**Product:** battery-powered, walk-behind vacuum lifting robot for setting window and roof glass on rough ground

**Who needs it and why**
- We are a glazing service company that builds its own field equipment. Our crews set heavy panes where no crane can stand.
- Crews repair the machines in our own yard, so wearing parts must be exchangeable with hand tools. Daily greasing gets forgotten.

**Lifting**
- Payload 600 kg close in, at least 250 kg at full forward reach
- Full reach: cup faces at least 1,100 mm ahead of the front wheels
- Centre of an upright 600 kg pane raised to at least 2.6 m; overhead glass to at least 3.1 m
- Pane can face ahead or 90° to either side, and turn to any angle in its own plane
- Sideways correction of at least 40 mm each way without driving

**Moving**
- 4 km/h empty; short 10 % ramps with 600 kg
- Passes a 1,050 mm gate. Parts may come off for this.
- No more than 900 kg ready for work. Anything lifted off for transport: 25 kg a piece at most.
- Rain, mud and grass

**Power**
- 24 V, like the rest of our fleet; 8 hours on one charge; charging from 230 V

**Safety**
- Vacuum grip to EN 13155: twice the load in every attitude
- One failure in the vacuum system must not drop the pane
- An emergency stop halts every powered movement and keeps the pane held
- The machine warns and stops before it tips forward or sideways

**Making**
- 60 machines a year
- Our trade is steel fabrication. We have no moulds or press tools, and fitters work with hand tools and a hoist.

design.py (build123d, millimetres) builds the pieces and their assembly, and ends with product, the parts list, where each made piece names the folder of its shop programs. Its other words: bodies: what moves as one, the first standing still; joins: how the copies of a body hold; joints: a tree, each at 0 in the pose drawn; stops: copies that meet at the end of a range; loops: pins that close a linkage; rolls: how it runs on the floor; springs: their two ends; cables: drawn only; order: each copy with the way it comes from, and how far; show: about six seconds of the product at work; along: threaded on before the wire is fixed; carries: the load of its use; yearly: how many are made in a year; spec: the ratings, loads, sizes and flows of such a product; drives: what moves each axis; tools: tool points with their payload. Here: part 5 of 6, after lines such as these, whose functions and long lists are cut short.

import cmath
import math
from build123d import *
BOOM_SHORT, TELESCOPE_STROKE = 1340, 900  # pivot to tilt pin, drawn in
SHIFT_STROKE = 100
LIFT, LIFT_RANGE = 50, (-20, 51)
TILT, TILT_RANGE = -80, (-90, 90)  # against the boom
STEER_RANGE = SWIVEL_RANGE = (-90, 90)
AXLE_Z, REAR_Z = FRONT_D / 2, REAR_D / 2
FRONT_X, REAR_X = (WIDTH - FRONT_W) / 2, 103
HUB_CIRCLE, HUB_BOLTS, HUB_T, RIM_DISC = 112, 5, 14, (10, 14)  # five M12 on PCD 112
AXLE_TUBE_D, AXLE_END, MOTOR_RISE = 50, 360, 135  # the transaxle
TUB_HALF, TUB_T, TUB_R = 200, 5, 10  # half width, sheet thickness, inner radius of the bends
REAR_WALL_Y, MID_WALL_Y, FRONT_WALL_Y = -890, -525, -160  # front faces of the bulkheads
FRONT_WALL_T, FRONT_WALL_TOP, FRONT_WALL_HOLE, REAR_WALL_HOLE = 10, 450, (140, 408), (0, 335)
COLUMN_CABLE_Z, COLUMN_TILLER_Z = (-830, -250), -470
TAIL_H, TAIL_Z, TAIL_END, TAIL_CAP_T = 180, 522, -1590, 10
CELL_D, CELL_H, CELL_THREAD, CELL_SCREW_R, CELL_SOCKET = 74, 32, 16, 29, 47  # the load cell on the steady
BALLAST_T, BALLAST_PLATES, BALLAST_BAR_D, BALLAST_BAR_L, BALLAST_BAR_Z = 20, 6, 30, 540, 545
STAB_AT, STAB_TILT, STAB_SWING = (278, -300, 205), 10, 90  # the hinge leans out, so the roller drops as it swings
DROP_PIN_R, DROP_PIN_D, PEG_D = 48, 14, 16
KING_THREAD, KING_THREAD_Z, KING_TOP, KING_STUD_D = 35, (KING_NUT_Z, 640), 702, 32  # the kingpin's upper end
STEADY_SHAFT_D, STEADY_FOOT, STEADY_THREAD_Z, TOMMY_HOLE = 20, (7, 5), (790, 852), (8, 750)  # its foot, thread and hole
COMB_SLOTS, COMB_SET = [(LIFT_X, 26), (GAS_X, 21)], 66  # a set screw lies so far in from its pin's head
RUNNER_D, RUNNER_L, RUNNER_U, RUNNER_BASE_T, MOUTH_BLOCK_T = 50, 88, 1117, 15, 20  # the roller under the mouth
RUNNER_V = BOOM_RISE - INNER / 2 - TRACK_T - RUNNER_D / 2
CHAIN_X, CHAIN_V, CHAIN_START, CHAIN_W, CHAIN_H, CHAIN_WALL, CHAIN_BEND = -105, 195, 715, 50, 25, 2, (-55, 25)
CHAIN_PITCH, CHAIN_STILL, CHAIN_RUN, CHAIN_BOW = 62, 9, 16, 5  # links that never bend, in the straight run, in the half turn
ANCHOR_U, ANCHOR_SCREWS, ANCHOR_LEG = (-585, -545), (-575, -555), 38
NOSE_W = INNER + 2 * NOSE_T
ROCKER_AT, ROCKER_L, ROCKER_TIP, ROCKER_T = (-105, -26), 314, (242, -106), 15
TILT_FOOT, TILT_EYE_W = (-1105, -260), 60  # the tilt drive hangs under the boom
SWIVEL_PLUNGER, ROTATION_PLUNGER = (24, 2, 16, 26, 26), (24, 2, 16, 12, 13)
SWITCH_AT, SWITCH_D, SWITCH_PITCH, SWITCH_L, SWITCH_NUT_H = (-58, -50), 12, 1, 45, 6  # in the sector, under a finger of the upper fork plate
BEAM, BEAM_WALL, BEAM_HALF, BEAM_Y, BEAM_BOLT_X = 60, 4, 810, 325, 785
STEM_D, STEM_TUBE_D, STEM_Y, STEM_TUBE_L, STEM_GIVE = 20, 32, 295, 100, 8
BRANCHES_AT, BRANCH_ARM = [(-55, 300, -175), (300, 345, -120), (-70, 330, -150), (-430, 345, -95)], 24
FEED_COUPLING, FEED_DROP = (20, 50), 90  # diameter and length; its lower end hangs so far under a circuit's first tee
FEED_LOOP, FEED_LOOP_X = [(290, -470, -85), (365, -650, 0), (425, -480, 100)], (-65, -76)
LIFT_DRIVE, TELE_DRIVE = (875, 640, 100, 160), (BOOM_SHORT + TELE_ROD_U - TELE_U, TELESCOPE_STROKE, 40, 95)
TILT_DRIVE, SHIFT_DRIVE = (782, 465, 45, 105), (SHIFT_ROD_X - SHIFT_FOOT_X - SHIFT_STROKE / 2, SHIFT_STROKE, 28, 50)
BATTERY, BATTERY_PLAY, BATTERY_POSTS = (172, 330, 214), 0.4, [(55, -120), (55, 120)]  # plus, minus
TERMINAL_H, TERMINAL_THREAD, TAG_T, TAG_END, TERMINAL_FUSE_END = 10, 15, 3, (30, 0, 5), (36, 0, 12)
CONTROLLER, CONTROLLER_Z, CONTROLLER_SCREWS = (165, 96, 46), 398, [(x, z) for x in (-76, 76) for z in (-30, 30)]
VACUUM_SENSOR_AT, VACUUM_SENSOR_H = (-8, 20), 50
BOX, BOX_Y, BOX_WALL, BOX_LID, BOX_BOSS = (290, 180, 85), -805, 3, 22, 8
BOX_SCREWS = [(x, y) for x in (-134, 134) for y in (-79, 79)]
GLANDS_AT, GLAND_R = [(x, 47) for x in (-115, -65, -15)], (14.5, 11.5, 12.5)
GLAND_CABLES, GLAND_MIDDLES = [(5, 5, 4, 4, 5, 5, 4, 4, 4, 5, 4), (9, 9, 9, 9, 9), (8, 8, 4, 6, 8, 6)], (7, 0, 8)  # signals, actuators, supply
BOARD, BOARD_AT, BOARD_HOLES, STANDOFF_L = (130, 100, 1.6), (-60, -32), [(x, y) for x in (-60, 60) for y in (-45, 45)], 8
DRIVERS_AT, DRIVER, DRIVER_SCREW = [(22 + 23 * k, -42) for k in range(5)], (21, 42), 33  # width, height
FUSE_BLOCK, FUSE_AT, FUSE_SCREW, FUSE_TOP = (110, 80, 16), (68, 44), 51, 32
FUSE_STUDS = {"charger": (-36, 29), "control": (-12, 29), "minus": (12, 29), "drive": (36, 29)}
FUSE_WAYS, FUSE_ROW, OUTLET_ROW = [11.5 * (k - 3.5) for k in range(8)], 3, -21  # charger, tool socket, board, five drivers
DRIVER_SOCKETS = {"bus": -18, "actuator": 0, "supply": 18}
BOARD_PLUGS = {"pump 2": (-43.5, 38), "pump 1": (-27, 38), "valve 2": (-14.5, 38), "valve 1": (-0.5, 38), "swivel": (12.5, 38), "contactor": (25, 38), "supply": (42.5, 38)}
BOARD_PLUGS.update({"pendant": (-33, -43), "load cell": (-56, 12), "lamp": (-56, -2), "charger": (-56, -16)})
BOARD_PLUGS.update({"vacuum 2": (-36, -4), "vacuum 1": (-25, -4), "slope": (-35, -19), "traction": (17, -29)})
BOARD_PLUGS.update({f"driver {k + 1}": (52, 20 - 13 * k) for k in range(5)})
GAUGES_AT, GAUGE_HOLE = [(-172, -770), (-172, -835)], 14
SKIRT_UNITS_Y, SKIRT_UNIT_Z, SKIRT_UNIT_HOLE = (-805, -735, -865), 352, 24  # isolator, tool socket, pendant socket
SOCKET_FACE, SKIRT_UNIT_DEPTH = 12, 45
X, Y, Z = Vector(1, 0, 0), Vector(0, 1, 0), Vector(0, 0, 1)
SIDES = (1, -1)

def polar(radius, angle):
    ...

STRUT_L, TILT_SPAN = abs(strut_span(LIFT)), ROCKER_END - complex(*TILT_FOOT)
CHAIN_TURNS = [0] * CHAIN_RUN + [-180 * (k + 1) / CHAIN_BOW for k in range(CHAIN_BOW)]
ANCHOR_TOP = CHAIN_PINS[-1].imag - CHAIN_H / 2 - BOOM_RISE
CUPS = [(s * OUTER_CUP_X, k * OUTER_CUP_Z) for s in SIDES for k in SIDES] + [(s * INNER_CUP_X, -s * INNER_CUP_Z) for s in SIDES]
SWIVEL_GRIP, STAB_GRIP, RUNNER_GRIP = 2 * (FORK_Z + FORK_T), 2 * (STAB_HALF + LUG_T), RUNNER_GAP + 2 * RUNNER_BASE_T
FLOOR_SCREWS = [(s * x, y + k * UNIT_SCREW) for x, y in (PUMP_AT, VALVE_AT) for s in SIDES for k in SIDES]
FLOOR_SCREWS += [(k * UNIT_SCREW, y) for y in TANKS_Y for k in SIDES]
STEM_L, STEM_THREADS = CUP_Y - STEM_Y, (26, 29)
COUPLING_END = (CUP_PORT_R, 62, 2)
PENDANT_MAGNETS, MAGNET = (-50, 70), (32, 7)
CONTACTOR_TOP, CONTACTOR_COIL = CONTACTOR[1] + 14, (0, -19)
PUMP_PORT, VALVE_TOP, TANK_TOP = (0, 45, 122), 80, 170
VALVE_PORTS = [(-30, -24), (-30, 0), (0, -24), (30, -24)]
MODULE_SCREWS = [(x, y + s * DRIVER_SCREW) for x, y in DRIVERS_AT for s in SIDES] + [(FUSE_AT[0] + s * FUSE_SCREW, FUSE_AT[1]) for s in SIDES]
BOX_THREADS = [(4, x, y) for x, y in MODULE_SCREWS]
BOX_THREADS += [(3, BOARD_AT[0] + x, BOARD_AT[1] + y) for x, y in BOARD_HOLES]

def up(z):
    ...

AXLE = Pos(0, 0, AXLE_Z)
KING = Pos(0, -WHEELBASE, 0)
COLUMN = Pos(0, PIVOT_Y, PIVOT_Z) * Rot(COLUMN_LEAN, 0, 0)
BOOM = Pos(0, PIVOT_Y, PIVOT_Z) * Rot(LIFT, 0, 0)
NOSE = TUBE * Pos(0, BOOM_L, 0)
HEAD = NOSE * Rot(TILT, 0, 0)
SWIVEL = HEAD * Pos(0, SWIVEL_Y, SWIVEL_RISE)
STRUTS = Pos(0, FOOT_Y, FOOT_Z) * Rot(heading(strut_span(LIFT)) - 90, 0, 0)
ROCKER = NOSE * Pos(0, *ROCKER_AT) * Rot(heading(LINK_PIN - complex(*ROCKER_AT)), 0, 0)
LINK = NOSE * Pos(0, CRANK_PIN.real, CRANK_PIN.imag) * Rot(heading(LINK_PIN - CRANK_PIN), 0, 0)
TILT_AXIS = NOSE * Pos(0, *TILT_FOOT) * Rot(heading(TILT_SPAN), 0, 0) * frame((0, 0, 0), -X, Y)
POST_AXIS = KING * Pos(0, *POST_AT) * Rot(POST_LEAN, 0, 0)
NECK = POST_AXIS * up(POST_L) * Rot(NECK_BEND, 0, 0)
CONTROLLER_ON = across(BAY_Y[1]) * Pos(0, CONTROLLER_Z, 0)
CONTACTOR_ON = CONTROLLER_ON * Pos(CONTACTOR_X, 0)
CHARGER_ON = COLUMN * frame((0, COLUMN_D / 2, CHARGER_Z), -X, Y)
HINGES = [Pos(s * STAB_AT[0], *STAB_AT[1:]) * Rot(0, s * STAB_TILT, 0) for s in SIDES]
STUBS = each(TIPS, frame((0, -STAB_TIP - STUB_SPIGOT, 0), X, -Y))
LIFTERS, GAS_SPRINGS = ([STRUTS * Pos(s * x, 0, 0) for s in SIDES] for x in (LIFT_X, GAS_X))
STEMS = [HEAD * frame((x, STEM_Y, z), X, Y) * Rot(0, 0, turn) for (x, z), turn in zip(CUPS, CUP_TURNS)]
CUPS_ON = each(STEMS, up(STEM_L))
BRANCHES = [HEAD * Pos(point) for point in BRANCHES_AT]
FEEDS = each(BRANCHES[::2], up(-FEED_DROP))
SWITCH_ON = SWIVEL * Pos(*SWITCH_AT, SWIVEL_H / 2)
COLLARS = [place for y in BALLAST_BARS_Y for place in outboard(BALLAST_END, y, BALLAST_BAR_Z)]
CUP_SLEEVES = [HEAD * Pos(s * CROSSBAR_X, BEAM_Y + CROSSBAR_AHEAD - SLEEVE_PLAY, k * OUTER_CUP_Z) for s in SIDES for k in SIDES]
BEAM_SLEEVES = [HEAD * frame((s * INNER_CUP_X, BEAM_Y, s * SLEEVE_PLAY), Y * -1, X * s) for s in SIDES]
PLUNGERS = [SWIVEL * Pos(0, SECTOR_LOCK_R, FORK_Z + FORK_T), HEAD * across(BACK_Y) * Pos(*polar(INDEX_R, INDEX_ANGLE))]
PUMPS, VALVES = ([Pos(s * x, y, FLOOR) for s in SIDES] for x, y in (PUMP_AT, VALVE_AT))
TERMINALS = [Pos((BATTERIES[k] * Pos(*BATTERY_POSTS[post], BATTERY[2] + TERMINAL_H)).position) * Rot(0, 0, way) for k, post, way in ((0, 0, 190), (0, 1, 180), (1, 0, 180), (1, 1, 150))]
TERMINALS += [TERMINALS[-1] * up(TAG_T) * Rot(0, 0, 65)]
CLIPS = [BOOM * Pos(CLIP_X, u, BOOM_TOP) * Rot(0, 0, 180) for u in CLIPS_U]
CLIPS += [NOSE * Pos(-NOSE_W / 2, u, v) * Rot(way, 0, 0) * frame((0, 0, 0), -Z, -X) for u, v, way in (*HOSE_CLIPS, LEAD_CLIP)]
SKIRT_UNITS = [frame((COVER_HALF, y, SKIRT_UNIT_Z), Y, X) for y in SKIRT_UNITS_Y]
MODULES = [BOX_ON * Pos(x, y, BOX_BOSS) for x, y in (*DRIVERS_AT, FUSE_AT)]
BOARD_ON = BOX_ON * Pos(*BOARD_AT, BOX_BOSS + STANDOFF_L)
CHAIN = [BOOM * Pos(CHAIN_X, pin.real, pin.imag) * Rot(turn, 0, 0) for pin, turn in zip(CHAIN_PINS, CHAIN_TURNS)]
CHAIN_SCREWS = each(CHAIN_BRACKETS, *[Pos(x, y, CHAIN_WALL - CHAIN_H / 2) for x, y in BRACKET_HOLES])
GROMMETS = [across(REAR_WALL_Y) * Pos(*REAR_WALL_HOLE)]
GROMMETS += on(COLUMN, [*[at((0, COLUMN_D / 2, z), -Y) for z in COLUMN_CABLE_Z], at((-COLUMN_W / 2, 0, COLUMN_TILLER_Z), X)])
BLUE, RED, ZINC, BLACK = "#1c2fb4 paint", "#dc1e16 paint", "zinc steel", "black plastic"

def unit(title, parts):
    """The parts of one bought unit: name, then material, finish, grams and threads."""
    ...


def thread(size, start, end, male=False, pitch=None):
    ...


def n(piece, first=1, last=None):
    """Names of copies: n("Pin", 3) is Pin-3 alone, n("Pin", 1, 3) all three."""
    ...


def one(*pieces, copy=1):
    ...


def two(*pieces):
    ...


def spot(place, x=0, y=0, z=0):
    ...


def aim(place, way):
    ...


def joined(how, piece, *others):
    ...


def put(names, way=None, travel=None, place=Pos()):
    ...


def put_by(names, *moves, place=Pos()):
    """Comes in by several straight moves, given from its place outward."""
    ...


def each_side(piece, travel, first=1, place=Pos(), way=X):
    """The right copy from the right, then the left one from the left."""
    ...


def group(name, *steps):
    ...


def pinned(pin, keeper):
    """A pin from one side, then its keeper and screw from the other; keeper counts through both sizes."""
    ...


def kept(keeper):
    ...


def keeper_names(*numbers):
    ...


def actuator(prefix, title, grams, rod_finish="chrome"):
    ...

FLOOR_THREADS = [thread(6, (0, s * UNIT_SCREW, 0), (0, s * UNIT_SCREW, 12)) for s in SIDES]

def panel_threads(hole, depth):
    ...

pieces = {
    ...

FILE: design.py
    **actuator("Tilt", "linear actuator 24 V 20 A, 40 kN, stroke 465, with brake, position sensor and end switches", (6500, 2800, 3000)),
    **actuator("Shift", "linear actuator 24 V 6 A, 6 kN, stroke 100, with brake, position sensor and end switches", (2300, 450, 650)),
    **unit("gas spring 25/55, 7.5 kN extended, 9.4 kN closed, stroke 640", {"Gas spring": ("steel", "black paint", 3400), "Gas spring rod": ("steel", "#4a4c50 paint", 2900)}),
    **unit("energy chain 50 x 25, pitch 62", {f"Chain {part}": ("PA6-GF30", "#22262c plastic", grams) for part, grams in (("run", 195), ("link", 22), ("bracket", 18))}),
    **unit("vacuum cup 476 with quick coupling G1/4", {
        "Cup plate": ("aluminium", "aluminium", 3600, [thread(16, (0, 0, 0), (0, 0, STEM_THREADS[1] + 4))]),
        "Cup seal": ("rubber EPDM", "#6f7f96 rubber", 1500),
        "Cup coupling": ("brass", "nickel", 130),
    }),
    **unit("tee with union nuts for hose 10", {"Hose branch": ("PBT", BLACK, 14)}),
    **unit("break-away coupling for hose 10, parts at 150 N, with a shut-off valve in one half", {"Feed coupling": ("acetal (POM)", BLACK, 13)}),
    **unit("tiller head 24 V with butterfly throttle, belly switch, horn and battery gauge", {
        "Tiller head": ("PA6-GF30", "#3d434c plastic", 1700),
        "Belly button": ("PA6", "#e02a1c plastic", 120),
        "Horn bar": ("PA6", "#e02a1c plastic", 8),
        "Battery gauge": ("PC", "#c4c8cc plastic", 15),
        "Throttle wing": ("PA6", "#e02a1c plastic", 25),
    }),
    **unit("pendant 24 V, eight toggles and a two-pole emergency stop", {
        "Pendant": ("aluminium", "#70798a paint", 750, [thread(5, (0, y, MAGNET[1]), (0, y, MAGNET[1] + 10)) for y in PENDANT_MAGNETS]),
        "Pendant key": ("PA6", "white plastic", 4),
        "Stop button": ("PA6", "#e02a1c plastic", 30),
    }),
    **unit("pot magnet 32 x 7, neodymium, M5 stud", {"Pendant magnet": ("steel", "nickel", 40, [thread(5, (0, 0, MAGNET[1]), (0, 0, MAGNET[1] + 8), True)])}),
    **unit("sealed AGM battery 12 V 100 Ah, M8 brass terminals", {
        "Battery": ("PP", "#3c4044 plastic", 31000, [thread(8, (x, y, BATTERY[2] + TERMINAL_H), (x, y, BATTERY[2] + TERMINAL_H - TERMINAL_THREAD)) for x, y in BATTERY_POSTS]),
    }),
    **unit("terminal fuse 125 A in its holder, M8", {"Terminal fuse": ("copper", BLACK, 45)}),
    **unit("cable lug 16 mm2, M8", {"Cable lug": ("copper", "nickel", 12)}),
    **unit("pancake load cell 20 kN, 4 to 20 mA, IP67, M16 through its middle", {"Load cell": ("stainless steel", "stainless steel", 800, [thread(CELL_THREAD, (0, 0, 0), (0, 0, CELL_H))])}),
    **unit("inclinometer 24 V, two axes, 15 degrees each way, 4 to 20 mA, IP67, for a wall", {"Inclinometer": ("PBT", BLACK, 50)}),
    **unit("inductive switch M12 x 1, 24 V, PNP, normally open, range 4, IP67", {"Swivel switch": ("brass", "nickel", 25, [thread(SWITCH_D, (0, 0, 0), (0, 0, -SWITCH_L), True, SWITCH_PITCH)])}),
    **unit("flashing sounder 24 V, 100 dB, IP65, with its own backup cell", {"Warning lamp": ("PC", "#f0a01e plastic", 130, panel_threads(SKIRT_UNIT_HOLE, 20))}),
    **unit("traction controller 24 V, 80 A, 180 A peak, sealed IP67", {"Traction controller": ("aluminium", BLACK, 900)}),
    **unit("battery charger 230 V to 24 V 12 A, class II, IP65, with mains inlet, fuse and inhibit contact", {"Charger": ("aluminium", "#14407c paint", 1900)}),
    **unit("diaphragm vacuum pump 24 V 2.5 A, 30 l/min, IP65, on rubber feet", {"Vacuum pump": ("aluminium", "#55595e paint", 2100, FLOOR_THREADS)}),
    **unit("vacuum valve block 24 V 0.4 A, IP65: check valve, release valve, switch, water trap", {
        "Valve block": ("aluminium", "aluminium", 950, [*FLOOR_THREADS, thread(10, (*VACUUM_SENSOR_AT, VALVE_TOP - 10), (*VACUUM_SENSOR_AT, VALVE_TOP - 22), pitch=1)]),
    }),
    **unit("vacuum sensor 24 V, 0 to -100 kPa, 4 to 20 mA, IP67, M10 x 1", {"Vacuum sensor": ("stainless steel", "stainless steel", 60, [thread(10, (0, 0, 0), (0, 0, -8), True, 1)])}),
    **unit("vacuum tank 1.2 l", {"Vacuum tank": ("steel", "#c4c8cc paint", 900, FLOOR_THREADS)}),
    **unit("vacuum gauge 48, 0 to -100 kPa", {
        "Vacuum gauge": ("steel", "white paint", 80, panel_threads(GAUGE_HOLE, 20)),
        "Gauge nut": ("brass", "brass", 8, [thread(GAUGE_HOLE - 0.2, (0, 0, 0), (0, 0, 5), pitch=1.5)]),
    }),
    **unit("battery isolator 24 V 150 A with key", {"Isolator": ("PA6-GF30", "#e02a1c plastic", 140, panel_threads(SKIRT_UNIT_HOLE, SKIRT_UNIT_DEPTH))}),
    **unit("keyed power socket, 2 poles, 24 V 16 A, IP67", {"Panel socket": ("PA6", BLACK, 45, panel_threads(SKIRT_UNIT_HOLE, SKIRT_UNIT_DEPTH))}),
    **unit("keyed signal socket M23, 12 poles, 24 V 7 A, IP67", {"Pendant socket": ("zinc", "nickel", 70, panel_threads(SKIRT_UNIT_HOLE, SKIRT_UNIT_DEPTH))}),
    **unit("ring nut M24 x 1.5", {"Panel nut": ("PA6", BLACK, 5, [thread(SKIRT_UNIT_HOLE - 0.2, (0, 0, 0), (0, 0, 5), pitch=1.5)])}),
    **unit("enclosure 290 x 180 x 107, IP65, with gasket and brass inserts", {
        "Control box": ("PC", "#8a929c plastic", 750, [thread(size, (x, y, BOX_BOSS), (x, y, 1)) for size, x, y in BOX_THREADS]
                        + [thread(size, (x, y, low), (x, y, high)) for x, y in BOX_SCREWS for size, low, high in ((6, 0, 12), (5, BOX[2], BOX[2] - 12))]),
        "Box lid": ("PC", "#8a929c plastic", 300),
    }),
    **unit("actuator driver 24 V 20 A, 40 A peak, RS-485, with current limit, brake output and inputs for position and end switches", {"Actuator driver": ("PA6", "#2f6e46 plastic", 90)}),
    **unit("fuse block 110 x 80, three feeds and minus on M6 studs: 5 x 30 A; 20 A and 15 A; 20 A", {"Fuse block": ("PA6-GF30", BLACK, 260)}),
    **unit("sealed contactor 24 V 125 A, IP67, M8 studs, with mirror contact", {"Contactor": ("PA6-GF30", "#55595e plastic", 450)}),
}
pieces["Kingpin"]["threads"] = [thread(KING_THREAD, (0, 0, KING_THREAD_Z[0]), (0, 0, KING_THREAD_Z[1]), True)]
pieces["Steady shaft"]["threads"] = [thread(CELL_THREAD, (0, 0, STEADY_THREAD_Z[0]), (0, 0, STEADY_THREAD_Z[1]), True)]

bodies = {
    "chassis": ["Tub-1"],
    "carriage": two("Slide plate", "Carriage lug") + one("Apron", "Tie plate", "Transaxle", "Traction motor", "Shift rod") + n("Slide bush", 1, 4) + n("Axle bolt", 1, 4) + one("Shift bolt", "Shift nut", copy=2),
    "steering": one("Kingpin", "Crown", "Leg", "Rear axle", "Shield", "Kingpin nut", "Tiller hub", "Tiller pin", "Thrust bearing lower", "Tiller post", "Tiller neck", "Relief plate", "Tiller head", "Belly button", "Horn bar", "Battery gauge", "Neck bolt", "Neck nut", "Post grommet")
    + two("Fork cheek", "Leg shim", "Wheel spacer", "Axle washer", "Axle nut", "Tiller foot", "Post sleeve", "Post bolt", "Post nut", "Throttle wing")
    + n("Leg bolt", 1, 6) + n("Shield screw", 1, 4) + n("Wheel bearing inner", 1, 4) + n("Post screw", 1, 3),
    "boom": one("Outer tube", "Boom cap", "Crosshead", "Pivot pin", "Mouth block", "Runner base", "Runner pin", "Pendant holder", "Pendant", "Stop button", "Chain tray", "Chain run", "Telescope motor", "Telescope barrel", "Telescope cap", "Actuator clamp")
    + two("Mouth band", "Mouth cheek", "Doubler", "Boom cheek", "Boom lug", "Runner lug", "Holder screw", "Tray screw", "Chain screw", "Chain nut", "Cable clip", "Clip screw", "Clamp screw", "Pendant magnet")
    + n("Wear pad", 1, 3) + n("Pad shim", 1, 3) + n("Pad screw", 1, 6) + n("Runner bolt", 1, 4) + n("Pendant key", 1, 8) + n("Strut pin", 3, 4) + n("Strut set screw", 3, 4) + n("Eye pin", 1) + keeper_names(7, 10, 15),
    "runner": one("Runner") + n("Eye bush", 3, 4),
    "inner boom": one("Inner tube", "Inner cap", "Track strip", "Nose cap", "Arm web", "Chain anchor", "Telescope rod", "Lead clip") + two("Nose plate", "Nose lug", "Arm spacer", "Track screw", "Anchor screw", "Hose clip", "Lower puck")
    + n("Wear puck", 1, 3) + n("Nose pin", 1, 3) + n("Eye pin", 2) + n("Chain screw", 3, 4) + n("Chain nut", 3, 4) + n("Clip screw", 3, 5) + keeper_names(1, 2, 3, 8),
    "struts": two("Lift motor", "Lift barrel", "Lift cap", "Gas spring") + one("Strut strap") + n("Strap screw", 1, 4) + n("Strap nut", 1, 4),
    "rocker": n("Joint boss", 2) + two("Rocker", "Rocker pin") + n("Joint bush", 3, 4) + keeper_names(5, 6),
    "link": one("Curved link", "Link boss", "Link bush") + two("Eye bush"),
    "tilt actuator": one("Tilt motor", "Tilt barrel"),
    "tilt rod": one("Tilt rod"),
    "head": one("Joint boss", "Swivel block", "Sector", "Swivel switch", "Switch nut", "Crank pin") + two("Crank plate", "Joint bush") + n("Joint bush", 5, 6) + keeper_names(4),
    "fork": one("Swivel pin", "Upper fork plate", "Lower fork plate", "Lock plate", "Swivel stop", "Swivel plunger body", "Plunger body", "Back disc")
    + one("Spindle socket", "Spindle", "Spindle pin", "Spindle washer", "Spindle nut") + keeper_names(9),
    "swivel lock": one("Swivel plunger pin"),
    "rotation lock": one("Plunger pin"),
    "cup frame": one("Index disc", "Hub", "Beam") + two("Beam plug", "Beam bolt", "Beam nut", "Nut plate", "Crossbar", "Crossbar lever", "Beam sleeve", "Sleeve lever") + n("Pivot bush", 3, 4) + n("Weld nut", 1, 6)
    + [name for piece in ("Gusset", "Crossbar plug", "Crossbar stop", "Cup sleeve", "Sleeve bolt", "Hose branch") for name in n(piece, 1, 4)]
    + n("Stem tube", 1, 6) + n("Stem spring", 1, 6) + two("Feed coupling"),
}


def hinge(name, base, moves, place, way=X, **more):
    return {"name": name, "type": "hinge", "on": base, "moves": moves, "at": spot(place), "axis": aim(place, way), **more}


def slide(name, base, moves, place, low, high, way=Z, **more):
    return {"name": name, "type": "slide", "on": base, "moves": moves, "at": spot(place), "axis": aim(place, way), "range": [round(low, 2), round(high, 2)], **more}


def loop(first, second, place, way=X):
    return {"between": [first, second], "at": spot(place), "axis": aim(place, way)}


def travel_of(drive, length):
    """What is left of an actuator's stroke, in and out, at that length."""
    return drive[0] - length, drive[0] + drive[1] - length


SWIVEL_LIFT, ROTATION_LIFT = SWIVEL_PLUNGER[4], ROTATION_PLUNGER[4]

joints = [
    slide("side shift", "chassis", "carriage", AXLE, -SHIFT_STROKE / 2, SHIFT_STROKE / 2, X),
    hinge("steer", "chassis", "steering", KING * up(TAIL_Z), Z, range=list(STEER_RANGE), holds_by="hand"),
    hinge("lift", "chassis", "boom", BOOM, range=[a - LIFT for a in LIFT_RANGE]),
    hinge("strut foot", "chassis", "struts", STRUTS),
    slide("telescope", "boom", "inner boom", NOSE, -TELESCOPE_STROKE, 0, Y),
    hinge("runner", "boom", "runner", BOOM * Pos(0, RUNNER_U, RUNNER_V)),
    hinge("tilt", "inner boom", "head", NOSE, range=[a - TILT for a in TILT_RANGE]),
    hinge("rocker", "inner boom", "rocker", ROCKER),
    hinge("link", "head", "link", LINK),
    hinge("tilt foot", "inner boom", "tilt actuator", NOSE * Pos(0, *TILT_FOOT)),
    slide("tilt stroke", "tilt actuator", "tilt rod", TILT_AXIS, *travel_of(TILT_DRIVE, abs(TILT_SPAN))),
    # swivel and rotation are worked by hand at any tilt where the frame clears the boom; "after" names one such tilt
    hinge("swivel", "head", "fork", SWIVEL, Z, range=list(SWIVEL_RANGE), after={"tilt": -TILT, "swivel lock": SWIVEL_LIFT}, holds_by=["Swivel plunger pin-1", "Sector-1"]),
    slide("swivel lock", "fork", "swivel lock", PLUNGERS[0], 0, SWIVEL_LIFT, holds_by=["Swivel plunger pin-1", "Swivel plunger body-1"]),
    # the hub turns all round on the spindle. The feed hoses allow half a turn each way, which gives a pane every angle, and are led back without a pane;
    # turned further, they part at their break-away couplings, which shut the cups and set off the alarm
    hinge("rotation", "fork", "cup frame", HEAD * Pos(0, BEAM_Y, 0), Y, after={"tilt": -TILT, "rotation lock": ROTATION_LIFT}, holds_by=["Plunger pin-1", "Index disc-1"]),
    slide("rotation lock", "fork", "rotation lock", PLUNGERS[1], 0, ROTATION_LIFT, holds_by=["Plunger pin-1", "Plunger body-1"]),
]
loops = [loop("link", "rocker", ROCKER * Pos(0, ROCKER_L, 0)), loop("tilt rod", "rocker", ROCKER * Pos(0, *ROCKER_TIP))]
stops = [{"joint": "steer", "at": a, "between": ["Shield-1", "Steering stop-1"]} for a in STEER_RANGE]
stops += [{"joint": "swivel", "at": a, "between": ["Swivel stop-1", "Sector-1"]} for a in SWIVEL_RANGE]
stops += [{"joint": "side shift", "at": s * SHIFT_STROKE / 2, "between": ["Shift rod-1", "Shift barrel-1"]} for s in SIDES]
stops += [{"joint": "telescope", "at": a, "between": ["Telescope rod-1", "Telescope barrel-1"]} for a in (-TELESCOPE_STROKE, 0)]

joins = [
    # the chassis: MAG fillet welds, as on all weldments
    *joined("weld", "Tub-1", *two("Spine", "Upper lug", "Lower lug", "Hinge backing"), *one("Rear bulkhead", "Middle bulkhead", "Front bulkhead", "Foot block")),
    *joined("glue", "Tub-1", "Battery frame-1"),
    *joined("weld", "Column-1", *two("Spine", "Steady cheek"), *one("Column cap", "Pivot boss", "Tail beam", "Steady"), "Ballast bar-2"),
    *joined("weld", "Tail beam-1", *one("Tail cap", "Head tube", "Ballast bar", "Steering stop")),
    *joined("weld", "Foot block-1", *two("Spine")),
    *joined("weld", "Front bulkhead-1", *two("Shift lug", "Hinge backing")),
    *joined("weld", "Middle bulkhead-1", *two("Hinge backing")),
    *joined("weld", "Tail cap-1", "Lashing ring-1"),
    *joined("press", "Pivot boss-1", *two("Pivot bush")),
    *joined("press", "Head tube-1", *two("Kingpin bush")),
    *joined("weld", "Steady-1", *two("Steady cheek")),
    *joined("weld", "Hood top-1", *two("Hood side")),
    *joined("weld", "Right mudguard-1", "Mudguard flange-1"),
    *joined("weld", "Left mudguard-1", "Mudguard flange-2"),
    # carriage and steering
    *joined("weld", "Apron-1", *two("Slide plate")),
    *joined("weld", "Tie plate-1", *two("Slide plate", "Carriage lug")),
    *joined("weld", "Crown-1", "Kingpin-1", *two("Fork cheek")),
    *joined("weld", "Leg-1", "Rear axle-1"),
    *joined("press", "Kingpin-1", "Tiller pin-1"),
    *joined("weld", "Tiller hub-1", *two("Tiller foot")),
    *joined("weld", "Tiller post-1", "Tiller neck-1", *two("Post sleeve")),
    *joined("snap", "Post grommet-1", "Tiller post-1"),
    # booms
    *joined("weld", "Outer tube-1", "Boom cap-1", "Crosshead-1", *two("Mouth band", "Doubler", "Boom lug")),
    *joined("weld", "Mouth block-1", *two("Mouth band", "Mouth cheek")),
    *joined("weld", "Runner base-1", *two("Runner lug")),
    *joined("press", "Runner-1", *n("Eye bush", 3, 4)),
    *joined("magnet", "Pendant holder-1", *two("Pendant magnet")),
    *joined("weld", "Inner tube-1", "Inner cap-1", "Nose cap-1", *two("Nose plate")),
    *joined("glue", "Inner tube-1", "Track strip-1"),
    *joined("weld", "Nose cap-1", *two("Nose lug")),
    *joined("weld", "Arm web-1", *two("Nose plate")),
    *joined("weld", "Joint boss-2", *two("Rocker")),
    *joined("press", "Joint boss-2", *n("Joint bush", 3, 4)),
    *joined("weld", "Curved link-1", "Link boss-1"),
    *joined("press", "Link boss-1", *two("Eye bush")),
    *joined("press", "Curved link-1", "Link bush-1"),
    # head and cup frame
    *joined("weld", "Joint boss-1", *two("Crank plate")),
    *joined("weld", "Swivel block-1", "Sector-1", *two("Crank plate")),
    *joined("press", "Joint boss-1", *two("Joint bush")),
    *joined("press", "Swivel block-1", *n("Joint bush", 5, 6)),
    *joined("weld", "Back disc-1", *one("Upper fork plate", "Lower fork plate", "Lock plate", "Spindle socket")),
    *joined("press", "Spindle-1", "Spindle pin-1"),
    *joined("press", "Upper fork plate-1", "Swivel stop-1"),
    *joined("weld", "Hub-1", "Beam-1", "Index disc-1"),
    *joined("weld", "Index disc-1", *n("Gusset", 1, 4)),
    *joined("weld", "Beam-1", *n("Gusset", 1, 4), *two("Nut plate")),
    *joined("press", "Hub-1", *n("Pivot bush", 3, 4)),
    *joined("press", "Beam-1", *two("Beam plug")),
    *[[f"Stem tube-{k + 1}", name, "weld"] for k, name in enumerate(n("Cup sleeve", 1, 4) + two("Beam sleeve"))],
    *[[f"Weld nut-{k + 1}", name, "weld"] for k, name in enumerate(n("Cup sleeve", 1, 4) + two("Beam sleeve"))],
    *[[f"Grommet-{k + 1}", name, "snap"] for k, name in enumerate(one("Rear bulkhead") + 3 * one("Column"))],
    *joined("snap", "Wall grommet-1", "Front bulkhead-1"),
    *joined("snap", "Sound vent-1", "Control box-1"),
    *[[gland, "Deck-1", "snap"] for gland in one("Signal gland", "Actuator gland", "Supply gland")],
]

# the energy chain: each link beyond the still run hangs on the one before, and the last is screwed to the inner boom
CHAIN_BODIES = ["boom"] * CHAIN_STILL + [f"chain {k}" for k in range(CHAIN_STILL, len(CHAIN))]
for k in range(CHAIN_STILL, len(CHAIN)):
    bodies[CHAIN_BODIES[k]] = n("Chain link", k - CHAIN_STILL + 1) if k < len(CHAIN) - 1 else one("Chain bracket")
    joints.append(hinge(CHAIN_BODIES[k], CHAIN_BODIES[k - 1], CHAIN_BODIES[k], CHAIN[k], range=[a - CHAIN_TURNS[k] + CHAIN_TURNS[k - 1] for a in CHAIN_BEND], limp=True))
loops += [loop(CHAIN_BODIES[-1], "inner boom", screw, Z) for screw in CHAIN_SCREWS[2:]]

# each cup gives way on its spring, and can be turned on its stem to suit its hose
springs = []
for k, stem in enumerate(STEMS, 1):
    bodies[f"cup {k}"] = one("Stem", "Stem washer", "Stem nut", "Cup plate", "Cup seal", "Cup coupling", copy=k)
    joints.append({**slide(f"cup {k}", "cup frame", f"cup {k}", stem, -STEM_GIVE, 0, holds_by=one("Stem washer", "Stem tube", copy=k)), "type": "turn-slide"})
    springs.append({"copy": f"Stem spring-{k}", "from": ["cup frame", spot(stem, z=STEM_TUBE_L)], "to": [f"cup {k}", spot(stem, z=STEM_L)]})

for k, hand, s in ((1, "right", 1), (2, "left", -1)):
    own, both = (lambda *pieces: one(*pieces, copy=k)), (lambda piece, first=1: n(piece, first + 2 * k - 2, first + 2 * k - 1))
    swing = sorted((0, s * STAB_SWING))
    bodies[f"{hand} front wheel"] = own("Front hub", "Front rim", "Front tyre") + n("Wheel bolt", HUB_BOLTS * (k - 1) + 1, HUB_BOLTS * k)
    bodies[f"{hand} rear wheel"] = own("Rear rim", "Rear tyre") + both("Wheel bearing outer")
    bodies[f"{hand} stabiliser"] = own("Stabiliser arm", "Stabiliser tip", "Stabiliser boss", "Stub plate", "Roller stub") + both("Joint bush", 7) + both("Friction ring") + keeper_names(12 + k)
    bodies[f"{hand} drop pin"] = own("Drop pin", "Pin handle")
    for body, piece in (("roller", "Roller"), ("lift rod", "Lift rod"), ("gas rod", "Gas spring rod")):
        bodies[f"{hand} {body}"] = own(piece)
    joints += [
        hinge(f"{hand} front wheel", "carriage", f"{hand} front wheel", Pos(s * FRONT_X, 0, AXLE_Z)),
        hinge(f"{hand} rear wheel", "steering", f"{hand} rear wheel", KING * Pos(s * REAR_X, 0, REAR_Z)),
        slide(f"{hand} drop pin", "chassis", f"{hand} drop pin", HINGES[k - 1] * Pos(0, -DROP_PIN_R, 0), 0, STAB_GRIP + 10, loose=True),
        hinge(f"{hand} stabiliser", "chassis", f"{hand} stabiliser", HINGES[k - 1], Z, range=swing, after={f"{hand} drop pin": STAB_GRIP + 10}, holds_by=own("Drop pin", "Stabiliser arm")),
        hinge(f"{hand} roller", f"{hand} stabiliser", f"{hand} roller", STUBS[k - 1], Z),
        slide(f"{hand} lift stroke", "struts", f"{hand} lift rod", LIFTERS[k - 1], *travel_of(LIFT_DRIVE, STRUT_L)),
        slide(f"{hand} gas stroke", "struts", f"{hand} gas rod", GAS_SPRINGS[k - 1], *travel_of(LIFT_DRIVE, STRUT_L)),
    ]
    loops += [loop(f"{hand} lift rod", "boom", LIFTERS[k - 1] * up(STRUT_L)), loop(f"{hand} gas rod", "boom", GAS_SPRINGS[k - 1] * up(STRUT_L))]
    stops += [{"joint": f"{hand} stabiliser", "at": a, "between": own("Stabiliser arm", "Stop peg")} for a in swing]
    joins += [
        *joined("weld", *own("Stop peg", "Lower lug", "Upper lug")),
        *joined("weld", *own("Stabiliser arm", "Stabiliser tip", "Stabiliser boss")),
        *joined("weld", *own("Stub plate", "Stabiliser tip", "Roller stub")),
        *joined("press", *own("Stabiliser boss"), *both("Joint bush", 7)),
        *joined("press", *own("Slide plate"), *n("Slide bush", k), *n("Slide bush", k + 2)),
        *joined("press", *own("Rear rim"), *both("Wheel bearing outer")),
        *joined("weld", *own("Doubler", "Boom cheek")),
        *joined("weld", *own("Mouth band", "Mouth cheek")),
        *joined("press", *own("Drop pin", "Pin handle")),
        *joined("weld", *own("Nose plate", "Arm spacer")),
        *joined("press", *own("Crossbar"), *both("Crossbar plug")),
        *joined("clamp", "Strut strap-1", *own("Lift barrel", "Gas spring")),
    ]

# each weldment has its bush seats bored, and is coated, before anything is pressed or screwed to it; the steps run on without that break
CHASSIS_STEPS = [
    put("Tub-1"),
    put(two("Spine"), Z, 300),
    put("Foot block-1", Z, 200),
    put(one("Rear bulkhead", "Front bulkhead"), Z, 400),
    put("Middle bulkhead-1", Z, 400),
    put(two("Hinge backing"), Z, 400),
    put(two("Shift lug"), Y, 400),
    put("Column-1", Z, 400, COLUMN),
    put("Pivot boss-1", X, 200),
    put("Column cap-1", Z, 30, COLUMN),
    # the tail is a weldment of its own, and its head tube is bored from both ends before it meets the column and the steady
    group("tail", put("Tail beam-1"), put("Head tube-1", -Z, 300), put("Steering stop-1", -Z, 300), put("Tail cap-1", -Y, 30), put("Lashing ring-1", -Y, 30)),
    put("@tail", -Y, 400),
    put(two("Ballast bar"), X, 600),
    put("Steady-1", -Y, 400),
    put(two("Steady cheek"), -Y, 400),
    *[put(f"{piece}-{k + 1}", X * s, 200, HINGES[k]) for k, s in enumerate(SIDES) for piece in ("Lower lug", "Stop peg", "Upper lug")],
    *each_side("Pivot bush", 60),
    put_by("Kingpin bush-1", (0, 0, 30), (0, -300, 0)),
    put("Kingpin bush-2", -Z, 400),
    put(n("Column screw", 1, 3), X, 30),
    put(n("Column screw", 4, 7), Y, 30, COLUMN),
    put("Tail screw-1", Z, 30),
    put("Battery frame-1", Z, 400),
    *[put(f"Grommet-{k + 1}", -Z, 30, place) for k, place in enumerate(GROMMETS)],
    put("Wall grommet-1", Y, 30),
    put(two("Vacuum pump", "Valve block", "Vacuum tank"), Z, 400),
    put(n("Floor screw", 1, len(FLOOR_SCREWS)), -Z, 30),
    put(two("Vacuum sensor"), Z, 200),
    put("Inclinometer-1", Z, 150),
    put(two("Inclinometer screw"), Y, 60),
    put(two("Battery"), Z, 400),  # to change them, the hood, the hold downs, the controller and the contactor come off
    put(two("Hold down"), Z, 250),
    *[put(n("Hold down screw", 1, 4)[k::2], X * s, 200) for k, s in enumerate(SIDES)],
    put(one("Terminal fuse") + n("Cable lug", 1, 3), Z, 200),
    put("Cable lug-4", Z, 200),
    put(n("Terminal bolt", 1, 4), Z, 200),
    put(one("Traction controller", "Contactor"), Z, 150),
    put(n("Controller screw", 1, 6), -Y, 100),
    put("Charger-1", Z, 120, CHARGER_ON),
    put(two("Charger screw"), Z, 100, CHARGER_ON),
]

AXLE_STEPS = [
    group(
        "carriage",
        put("Tie plate-1"),
        put(two("Slide plate"), Y, 50),
        put(two("Carriage lug"), Y, 350),
        put("Apron-1", Y, 50),
        *each_side("Slide bush", 120),
        *each_side("Slide bush", 120, 3),
        put_by(one("Transaxle", "Traction motor") + two("Front hub"), (0, 0, -0.5), (0, 0, -400)),
        put(n("Axle bolt", 1, 4), -Z, 150),
        put_by(one("Shift motor", "Shift barrel", "Shift rod"), (-50, 0, 0), (0, 0, 250)),
        put("Shift bolt-2", Z, 150),
        put_by("Shift nut-2", (0, 0, -20), (100, 0, 0)),
    ),
    put_by("@carriage", (45, 0, 0), (0, 0, 500)),
    put(two("Slide bar"), X, 600),
    *[step for k in (16, 17, 18, 19) for step in kept(k)],
    put("Shift bolt-1", Z, 150),
    put_by("Shift nut-1", (0, 0, -20), (0, 50, 0), (0, 0, 200)),
]

COVER_STEPS = [
    group(
        "deck",
        put("Deck-1"),
        put(one("Isolator", "Panel socket", "Pendant socket"), X, 80),
        put(n("Panel nut", 1, 3), -X, 80),
        put("Warning lamp-1", Z, 50),
        put_by("Panel nut-4", (0, 0, -20), (-60, 0, 0), (0, 0, -100)),
        put(two("Vacuum gauge"), Z, 50),
        put(two("Gauge nut"), -Z, 120),
        put("Control box-1", Z, 50),
        put(n("Box screw", 1, 4), -Z, 120),
        put("Sound vent-1", -Y, 30),
        put(one("Signal gland", "Actuator gland", "Supply gland"), Z, 120),
        put(n("Actuator driver", 1, 5) + one("Fuse block"), Z, 120),
        put(n("Module screw", 1, len(MODULE_SCREWS)) + n("Standoff", 1, 4), Z, 120),
        put("Control board-1", Z, 120),
        put(n("Board screw", 1, 4), Z, 120),
    ),
    # the leads are plugged in from above, with the box open; each has 400 of slack under the deck, so that the deck lifts off wired
    put("@deck", Z, 400),
    put("Box lid-1", Z, 30),
    put(n("Lid screw", 1, 4), Z, 50),
    *[group(f"{hand} mudguard", put(f"{hand.title()} mudguard-1"), put(n("Mudguard flange", k), -Z, 250)) for k, hand in ((1, "right"), (2, "left"))],
    group(
        "hood",
        put("Hood top-1"),
        *each_side("Hood side", 50),
        put("@right mudguard", X, 50),
        put("@left mudguard", -X, 50),
        put(n("Mudguard screw", 1, 3), -X, 50),
        put(n("Mudguard screw", 4, 6), X, 50),
    ),
    put("@hood", Z, 400),
    *[put(n("Cover screw", 1, 12)[k::2], X * s, 300) for k, s in enumerate(SIDES)],
]

STEERING_STEPS = [
    group("rear axle", put("Leg-1"), put("Rear axle-1", X, 250)),
    *[
        group(
            f"rear wheel {k}",
            put(one("Rear rim", "Rear tyre", copy=k)),
            put(one("Wheel bearing outer", "Wheel bearing inner", copy=2 * k - 1), X * -s, 80),
            put(n("Wheel spacer", k), X * s, 120),
            put(one("Wheel bearing outer", "Wheel bearing inner", copy=2 * k), X * s, 80),
        )
        for k, s in ((1, 1), (2, -1))
    ],
    group(
        "rear fork",
        put("Crown-1"),
        put("Kingpin-1", Z, 50),
        put(two("Fork cheek"), -Z, 50),
        put("Shield-1", Z, 400),
        put(n("Shield screw", 1, 4), Z, 400),
        put("@rear axle", -Z, 200),
        put(two("Leg shim"), -Y, 250),
        *[put(n("Leg bolt", 1, 6)[k::2], X * s, 250) for k, s in enumerate(SIDES)],
        put("@rear wheel 1", X, 200),
        put("@rear wheel 2", -X, 200),
        *each_side("Axle washer", 80),
        *each_side("Axle nut", 80),
    ),
    put("@rear fork", -Z, 700),
    put_by("Kingpin nut-1", (0, 0, 95), (0, -300, 0)),
    group("tiller foot", put("Tiller hub-1"), *each_side("Tiller foot", 30)),
    put_by("@tiller foot", (0, 0, 72), (0, -300, 0)),
    put_by("Tiller pin-1", (0, 55, 0), (300, 0, 0)),
    put_by(one("Thrust bearing lower", "Thrust bearing upper"), (0, 0, 25), (0, -300, 0)),
    put_by("Thrust cap-1", (0, 0, 25), (0, -300, 0)),
    group("load cell", put("Load cell-1"), put("Steady shaft-1", -Z, 80), put("Steady nut-1", Z, 40)),
    put_by("@load cell", (0, 0, 150), (0, -300, 0)),
    put(n("Cell screw", 1, 4), Z, 600),
    group(
        "tiller post",
        put("Tiller post-1"),
        put("Tiller neck-1", Z, 60, NECK),
        put(two("Post sleeve"), X, 60),
        put("Relief plate-1", -Z, 200, POST_AXIS),
        put(n("Post screw", 1, 3) + one("Post grommet"), -Y, 30, POST_AXIS),
    ),
    put("@tiller post", Z, 200, POST_AXIS),
    put(two("Post bolt"), X, 300),
    put(two("Post nut"), -X, 300),
    put(one("Tiller head", "Belly button", "Horn bar", "Battery gauge") + two("Throttle wing"), Z, 80, NECK),
    put("Neck bolt-1", X, 250),
    put("Neck nut-1", -X, 250),
]

STABILISER_STEPS = [
    step
    for k, s in ((1, 1), (2, -1))
    for step in (
        group(
            f"stabiliser {k}",
            put(n("Stabiliser arm", k)),
            put(n("Stabiliser boss", k), Z, 100, HINGES[k - 1]),
            *[put(n(piece, k), Z, 60, STUBS[k - 1]) for piece in ("Stabiliser tip", "Stub plate", "Roller stub")],
            *each_side("Joint bush", 80, 5 + 2 * k, HINGES[k - 1], Z),
            *each_side("Friction ring", 80, 2 * k - 1, HINGES[k - 1], Z),
            put(n("Roller", k), Z, 100, STUBS[k - 1]),
            *kept(12 + k),
        ),
        put(f"@stabiliser {k}", X * s, 250, HINGES[k - 1]),
        *pinned(n("Stabiliser pin", k), 10 + k),
        group(f"drop pin {k}", put(n("Drop pin", k)), put(n("Pin handle", k), Y, 80)),
        put(f"@drop pin {k}", Z, 150, HINGES[k - 1]),
    )
]

BOOM_STEPS = [
    group(
        "struts",
        put("Strut strap-1"),
        *[put(one("Lift motor", "Lift barrel", "Lift cap", "Lift rod", copy=k), -Z, 1100, STRUTS) for k in (1, 2)],
        *[put(one("Gas spring", "Gas spring rod", copy=k), -Z, 1100, STRUTS) for k in (1, 2)],
        put(n("Strap screw", 1, 4), -Y, 120, STRUTS),
        put(n("Strap nut", 1, 4), Y, 150, STRUTS),
    ),
    put("@struts", Z, 400, STRUTS),
    *each_side("Strut pin", 400),
    *[put_by(n("Strut set screw", k), (0, -25, 0), (0, 0, 45), (-s * (TUB_HALF - COMB_SET), 0, 0), (0, 0, 1600)) for k, s in ((1, 1), (2, -1))],
    group(
        "inner boom",
        put("Inner tube-1"),
        put("Inner cap-1", Y, 30, NOSE),
        *[step for k, s in ((1, 1), (2, -1)) for step in (put(n("Nose plate", k), X * s, 60), put(n("Arm spacer", k), -Z, 80, NOSE))],
        put("Arm web-1", -Y, 900, NOSE),
        put("Nose cap-1", Z, 30, NOSE),
        put(two("Nose lug"), Z, 30, NOSE),
        put_by("Track strip-1", (0, 0, -10), (0, -1450, 0), place=NOSE),
        put(two("Track screw"), -Z, 250, NOSE),
        *[put(f"Wear puck-{k + 1}", way, 30, NOSE) for k, way in enumerate((X, -X, Z))],
        put(two("Lower puck"), -Z, 30, NOSE),
        put("Chain anchor-1", -X, 30),
        put(two("Anchor screw"), -X, 120),
        put(two("Hose clip") + one("Lead clip"), -X, 120),
        put(n("Clip screw", 3, 5), -X, 120),
    ),
    group(
        "runner",
        put("Runner base-1"),
        *each_side("Runner lug", 30),
        group("runner wheel", put("Runner-1"), *each_side("Eye bush", 40, 3)),
        put("@runner wheel", Y, 60, BOOM),
        *pinned("Runner pin-1", 10),
    ),
    group(
        "boom",
        put("Outer tube-1"),
        *each_side("Mouth band", 100),
        put("Mouth block-1", -Z, 30, BOOM),
        *each_side("Mouth cheek", 30),
        *each_side("Doubler", 30),
        *each_side("Boom cheek", 30),
        put("Boom cap-1", -Y, 30, BOOM),
        put("Crosshead-1", Z, 200, BOOM),
        put(two("Boom lug"), Z, 150, BOOM),
        put(two("Cable clip"), Z, 150, BOOM),
        put(two("Clip screw"), Z, 150, BOOM),
        put("@inner boom", Y, 1400, BOOM),
        *[put_by(n(piece, k + 1), (0, 90, 0), way * 200, place=BOOM) for piece in ("Pad shim", "Wear pad") for k, way in enumerate((X, -X, Z))],
        *[put(n("Pad screw", 2 * k + 1, 2 * k + 2), way, 200, BOOM) for k, way in enumerate((X, -X, Z))],
        put_by("@runner", (0, 0, -40), (0, -100, 0), (0, 0, -400), place=BOOM),
        put(n("Runner bolt", 1, 4), -Z, 400, BOOM),
        put(one("Telescope motor", "Telescope barrel", "Telescope cap", "Telescope rod"), Z, 200, BOOM),
        *pinned("Eye pin-1", 7),
        *pinned("Eye pin-2", 8),
        put("Actuator clamp-1", Z, 150, BOOM),
        put(two("Clamp screw"), Z, 150, BOOM),
        put("Pendant holder-1", -Y, 300, BOOM),
        put(two("Holder screw"), -Y, 30, BOOM),
        put("Chain tray-1", -X, 200),
        put(two("Tray screw"), -X, 200),
    ),
    put("@boom", Z, 600, STRUTS),
    *pinned("Pivot pin-1", 15),
    *each_side("Strut pin", 300, 3),
    put(n("Strut set screw", 3, 4), -Y, 40, BOOM),
    group("pendant", put(one("Pendant", "Stop button") + n("Pendant key", 1, 8)), put(two("Pendant magnet"), -Z, 30, BOOM)),
    put("@pendant", Z, 100, BOOM),
    put(one("Chain run", "Chain bracket"), -X, 200),
    *[{"put": n("Chain link", 1, len(CHAIN) - CHAIN_STILL - 1)[k::2], "in_place": "opened"} for k in (0, 1)],  # the links snap on to each other's studs
    put(two("Chain screw"), Z, 150, BOOM),
    put_by(n("Chain screw", 3, 4), (0, 0, 45), (-200, 0, 0), place=BOOM),
    put(n("Chain nut", 1, 4), -Z, 100, BOOM),
]

HEAD_STEPS = [
    group(
        "head bracket",
        put("Swivel block-1"),
        put("Sector-1", Y, 80, HEAD),
        put(two("Crank plate"), -Y, 150, HEAD),
        put("Joint boss-1", X, 200),
        *each_side("Joint bush", 100),
        put("Joint bush-5", Z, 150, HEAD),
        put("Joint bush-6", -Z, 150, HEAD),
        put("Swivel switch-1", -Z, 250, HEAD),
        put("Switch nut-1", -Z, 250, HEAD),
    ),
    *[
        group(
            f"cup {k + 1}",
            put(holder),
            put(n("Stem tube", k + 1), Z, 120, STEMS[k]),
            put(n("Weld nut", k + 1), -Y, 30, (CUP_SLEEVES + BEAM_SLEEVES)[k]),
            group(f"pad {k + 1}", put(one("Cup plate", "Cup seal", "Cup coupling", copy=k + 1)), *[put(n(piece, k + 1), -Z, 200, STEMS[k]) for piece in ("Stem", "Stem spring")]),
            put(f"@pad {k + 1}", Z, 200, STEMS[k]),
            *[put(n(piece, k + 1), -Z, 50, STEMS[k]) for piece in ("Stem washer", "Stem nut")],
        )
        for k, holder in enumerate(n("Cup sleeve", 1, 4) + two("Beam sleeve"))
    ],
    group(
        "fork",
        put("Back disc-1"),
        put("Spindle socket-1", -Y, 60, HEAD),
        put(one("Upper fork plate", "Lower fork plate", "Lock plate"), -Y, 60, HEAD),
        put("Swivel stop-1", Z, 100, HEAD),
        put("Spindle-1", -Y, 350, HEAD),
        put("Spindle pin-1", X, 150),
    ),
    group(
        "cup frame",
        put("Beam-1"),
        *each_side("Nut plate", 150),
        put("Hub-1", -Y, 150, HEAD),
        put("Index disc-1", -Y, 50, HEAD),
        put(n("Gusset", 1, 2), Z, 120, HEAD),
        put(n("Gusset", 3, 4), -Z, 120, HEAD),
        *each_side("Pivot bush", 60, 3, HEAD, Y),
        put("@fork", -Y, 200, HEAD),
        put("Spindle washer-1", Y, 60, HEAD),
        put("Spindle nut-1", Y, 60, HEAD),
        put(one("Plunger body", "Plunger pin"), -Y, 200, HEAD),
        put("@cup 5", X, 800),
        put("@cup 6", -X, 800),
        put(two("Crossbar"), Z, 1000, HEAD),
        *[put(f"@cup {k + 1}", Z * math.copysign(1, z), 300, HEAD) for k, (_, z) in enumerate(CUPS[:4])],
        put(n("Sleeve bolt", 1, 4) + n("Crossbar stop", 1, 4) + two("Crossbar lever"), -Y, 250, HEAD),
        *each_side("Sleeve lever", 500, 1, HEAD, Z),
        *each_side("Beam plug", 200),
        put(two("Beam bolt"), Z, 100, HEAD),
        put(two("Beam nut"), -Z, 30, HEAD),
        *[put(n("Crossbar plug", 1, 4)[k::2], Z * s, 200, HEAD) for k, s in enumerate(SIDES)],
    ),
    group("link", put("Curved link-1"), put("Link boss-1", X, 80), *each_side("Eye bush", 40), put("Link bush-1", X, 60)),
    group(
        "head",
        put("@head bracket"),
        put("@cup frame", Y, 400, HEAD),
        put("Swivel pin-1", Z, 200, HEAD),
        put_by("Keeper-9", (0, 0, -2), (300, 0, 0), place=HEAD),
        put("Keeper screw-9", -Z, 250, HEAD),
        put(one("Swivel plunger body", "Swivel plunger pin"), Z, 150, HEAD),
        put("@link", -Z, 600, HEAD),
        *pinned("Crank pin-1", 4),
    ),
    group(
        "rocker",
        put("Joint boss-2"),
        *each_side("Rocker", 80),
        *each_side("Joint bush", 50, 3),
        put(one("Tilt motor", "Tilt barrel", "Tilt rod"), -Z, 100, TILT_AXIS),
        *pinned("Rocker pin-2", 6),
    ),
    put("@rocker", -Z, 300, NOSE),
    *pinned("Nose pin-2", 2),
    *pinned("Nose pin-3", 3),
    put("@head", Y, 800, NOSE),
    *pinned("Nose pin-1", 1),
    *pinned("Rocker pin-1", 5),
    *[put(n("Hose branch", 1, 4)[k::2], Y * s, 300, HEAD) for k, s in enumerate(SIDES)],
    put(two("Feed coupling"), -X, 100),
]

WHEEL_STEPS = [
    *[put(one("Front rim", "Front tyre", copy=k), X * s, 250) for k, s in ((1, 1), (2, -1))],
    put(n("Wheel bolt", 1, 5), X, 150),
    put(n("Wheel bolt", 6, 10), -X, 150),
]

BALLAST_STEPS = [
    *[step for k in range(BALLAST_PLATES) for step in each_side("Ballast plate", 450, 2 * k + 1)],
    *[put(n("Ballast collar", 1, 4)[k::2], X * s, 350) for k, s in enumerate(SIDES)],
    *[put_by(n("Collar lever", k + 1), (0, -25, 0), (0, 0, 300), place=place) for k, place in enumerate(COLLARS)],
]
order = CHASSIS_STEPS + AXLE_STEPS + COVER_STEPS + STEERING_STEPS + BALLAST_STEPS + STABILISER_STEPS + WHEEL_STEPS + BOOM_STEPS + HEAD_STEPS


# ================================================================ cables and hoses
BLACK_CORD, RED_CORD, GREY_CORD, BLUE_HOSE = "black rubber", "#c8201a rubber", "#70757c rubber", "#1e78dc plastic"
POWER_D, ACTUATOR_D, SIGNAL_D, SENSOR_D, HOSE_D, BEND = 8, 9, 5, 4, 10, 3.3  # a bend's radius is 3.3 diameters
# the black hose, the blue one, and the leads to tilt, telescope and swivel switch lie side by side: along the boom, and, all but the telescope's, in the chain
BOOM_LANES, CHAIN_LANES = (0, 10, 20, 30, 37), {0: -14, 1: -3, 2: 8, 4: 16}
LEAD_ROW, HOSE_ROWS = 9.5, (28, 17)  # from the screws of the clips on the nose


def lay(diameter, *corners, body="chassis", place=Pos()):
    """Points along straight runs through the corners, with a bend at each corner."""
    corners = [Vector(corner) for corner in corners]
    ways = [(b - a).normalized() for a, b in zip(corners, corners[1:])]
    points = [(corners[0], ways[0])]
    for corner, before, after in zip(corners[1:], ways, ways[1:]):
        lead = BEND * diameter * math.tan(math.radians(before.get_angle(after)) / 2)
        points += [(corner - before * lead, before), (corner + after * lead, after)]
    return [held(body, place, point, way) for point, way in [*points, (corners[-1], ways[-1])]]


def held(body, place, point, way):
    return [body, spot(place, *point), aim(place, Vector(way).normalized())]


def cable(diameter, finish, *stretches):
    return {"d": diameter, "finish": finish, "through": [point for stretch in stretches for point in stretch]}


def wire(diameter, finish, *corners):
    return cable(diameter, finish, lay(diameter, *corners))


def over(start, end, z):
    """Corners that lead up or down from a point to the level z, across, and on to another point."""
    return [start, (*start[:2], z), (*end[:2], z), end]


def seat(gland, k):
    """The k-th hole of a gland in the control box, or its middle, as (x, y)."""
    x, y = (0, 0) if k is None else polar(GLAND_R[gland], 360 * k / len(GLAND_CABLES[gland]))
    return GLANDS_AT[gland][0] + x, BOX_Y + GLANDS_AT[gland][1] + y


def from_box(start, arch, through, level):
    """From a terminal in the control box, over an arch and down through a gland to a level under the deck."""
    return over(start, (*through, level), arch)


def plug(name):
    return spot(BOARD_ON, *BOARD_PLUGS[name], BOARD[2])


def driver(k, socket):
    return spot(MODULES[k], 0, DRIVER_SOCKETS[socket], DRIVER[1])


def feed(stud):
    return spot(MODULES[5], *FUSE_STUDS[stud], FUSE_TOP)


def outlet(way, dy=0):
    return spot(MODULES[5], FUSE_WAYS[way], OUTLET_ROW + dy, FUSE_TOP)


def to_contactor(x, z, lead):
    """The last corners to a stud or the coil's socket."""
    return [spot(CONTACTOR_ON, x, z, CONTACTOR_TOP + ahead) for ahead in (lead, 0)]


def terminal(k, lead=0):
    """Where the lead leaves a battery terminal's fuse or lug."""
    x, y, z = TAG_END if k else TERMINAL_FUSE_END
    return spot(TERMINALS[k], x + lead, y, z)


def to_controller(x, z):
    """The last corners to a post or socket of the traction controller."""
    return [spot(CONTROLLER_ON, x, z, CONTROLLER[2] + lead) for lead in (45, 0)]


def duct(x, z, way=1):
    """Forward between the lift motors, and on under the hood."""
    return [(x, -690, z), (x, -420, z)][::way]


def skirt(k, dy=0, dz=0):
    return spot(SKIRT_UNITS[k], dy, dz, -SKIRT_UNIT_DEPTH)


def to_column(x, z):
    """From the rear bulkhead into the column, and round the corner to go up inside it."""
    return [(x, REAR_WALL_Y + 45, REAR_WALL_HOLE[1] + z), (x, REAR_WALL_Y - 60, REAR_WALL_HOLE[1] + z), spot(COLUMN, x, 150, COLUMN_CABLE_Z[0] + z), spot(COLUMN, x, 37 + z, COLUMN_CABLE_Z[0] + z)]


def to_boom(diameter, start, x, z, lane):
    """Up the column, out of its front, and in a slack bow past the pivot; returns the chassis's points and the boom's first corners."""
    top, out, along = COLUMN_CABLE_Z[1] - z, -129 + 1.2 * BOOM_LANES[lane], -58 + BOOM_LANES[lane]
    corners = [spot(COLUMN, *point) for point in ((x, 37 + z, top), (x, 135 + z, top), (out, 135 + z, top + 20), (out, 85, -175))]
    return lay(diameter, *start, *to_column(x, z), *corners), [(out, -70, 175), (out, -40, 242), (along, 40, 242), (along, 110, 225)]


def to_nose(diameter, start, x, z, lane):
    """On along the boom, over the crosshead and through the energy chain."""
    (below, first), in_chain = to_boom(diameter, start, x, z, lane), CHAIN_LANES[lane]
    onward = [(first[-1][0], 400, 225), (CHAIN_X + 15 + in_chain, 500, 260), (CHAIN_X + 15 + in_chain, 595, 260), (CHAIN_X + in_chain, 675, CHAIN_V), (CHAIN_X + in_chain, CHAIN_START, CHAIN_V)]
    links = [held(body, link, (in_chain, CHAIN_PITCH / 2, 0), Y) for body, link in list(zip(CHAIN_BODIES, CHAIN))[CHAIN_STILL - 1 :]]
    return below + lay(diameter, *first, *onward, body="boom", place=BOOM) + links


def from_chain(diameter, lane, back, below, *corners):
    """Turns down right behind the chain's anchor, so that it clears the left lift actuator with the boom down and drawn in.
    below: its next corners, each as inward, forward and down from that turn."""
    x, u, v = CHAIN_X + CHAIN_LANES[lane], ANCHOR_U[0] - back, ANCHOR_TOP + CHAIN_H / 2
    turn = [(x + inward, u + forward, v - down) for inward, forward, down in [(0, 0, 0), *below]]
    return lay(diameter, (x, ANCHOR_U[0] + 15, v), *turn, *corners, body="inner boom", place=NOSE)


def under_clip(k, row, diameter, ahead):
    """A point on the nose plate in line with a clip, so far ahead of it."""
    return spot(NOSE.inverse() * CLIPS[k], row, -ahead, diameter / 2)


def motor_socket(axis, motor, lead=0, base=Pos()):
    return spot(base.inverse() * axis, 0, motor[1], motor[2] + 12 + lead)


def tee(k, way, inward=False):
    return held("cup frame", BRANCHES[k - 1], way * BRANCH_ARM, -way if inward else way)

def hose(finish, start, end, *between):
    """A hose on the cup frame, through points (x, y, z) and their directions; a number at its end is a cup."""
    last = held(f"cup {end}", CUPS_ON[end - 1], COUPLING_END, -Y) if isinstance(end, int) else end
    return cable(HOSE_D, finish, [start, *[held("cup frame", HEAD, *point) for point in between], last])


def valve(k, port):
    return spot(VALVES[k], *VALVE_PORTS[port], VALVE_TOP)


def vacuum_line(finish, start, x, z, lane, branch):
    """Along the arm under two clips, then in a loop of a metre that lets the head tilt, swivel, and turn half way round each way."""
    row = HOSE_ROWS[lane]
    clipped = [under_clip(k, row, HOSE_D, ahead) for k, ahead in ((2, -25), (2, 268 - 0.41 * (row - 12)), (3, 25))]
    arm = from_chain(HOSE_D, lane, 25, [(10, 0, 78 - 8 * lane), (20, 50, 78 - 8 * lane)], *clipped)
    hanging = [held("fork", HEAD, (FEED_LOOP_X[1 - lane], y, z), (0, *polar(1, way))) for y, z, way in FEED_LOOP]
    coupled = [held("cup frame", FEEDS[branch // 2], (0, 0, z), Z) for z in (0, FEED_COUPLING[1])]
    return cable(HOSE_D, finish, to_nose(HOSE_D, start, x, z, lane), arm, hanging, coupled, [tee(branch, -Z, True)])


def swivel_lead(start):
    """With the hoses to the nose, then up its plate and across the tilt axis to the switch."""
    clipped = [under_clip(k, LEAD_ROW, SENSOR_D, ahead) for k, ahead in ((2, -45), (2, 230), (4, -55), (4, 70))]
    x, end = -NOSE_W / 2 - 12, spot(HEAD.inverse() * SWITCH_ON, z=-SWITCH_L)
    arm = from_chain(SENSOR_D, 4, 6, [(3, 0, 30), (16, 45, 30)], *clipped, (x, -60, 0), (x, -25, 0))
    return cable(SENSOR_D, GREY_CORD, to_nose(SENSOR_D, start, 13.5, -7, 4), arm, lay(SENSOR_D, (x, 25, 0), (*end[:2], 0), end, body="head", place=HEAD))


def traction_lead(diameter, finish, post, z, drop, x):
    """From the controller through the front bulkhead, and in a bow to the motor on its carriage."""
    wall_x, wall_z = FRONT_WALL_HOLE
    start = to_controller(*post)[::-1]
    fixed = lay(diameter, *start, (wall_x + z[0], start[1][1] - drop, wall_z + z[1]), (wall_x + z[0], FRONT_WALL_Y + 25, wall_z + z[1]))
    bow = [held("carriage", AXLE, (x + 75, -75 + z[0], MOTOR_RISE + 125), (-1, 0.3, 0)), held("carriage", AXLE, (x, -32, MOTOR_RISE + 45), (0, 0.6, -1))]
    return cable(diameter, finish, fixed, bow)


TELESCOPE_LEAD = to_boom(ACTUATOR_D, [*from_box(driver(2, "actuator"), 478, seat(1, 3), 345)], -6, -10, 3)
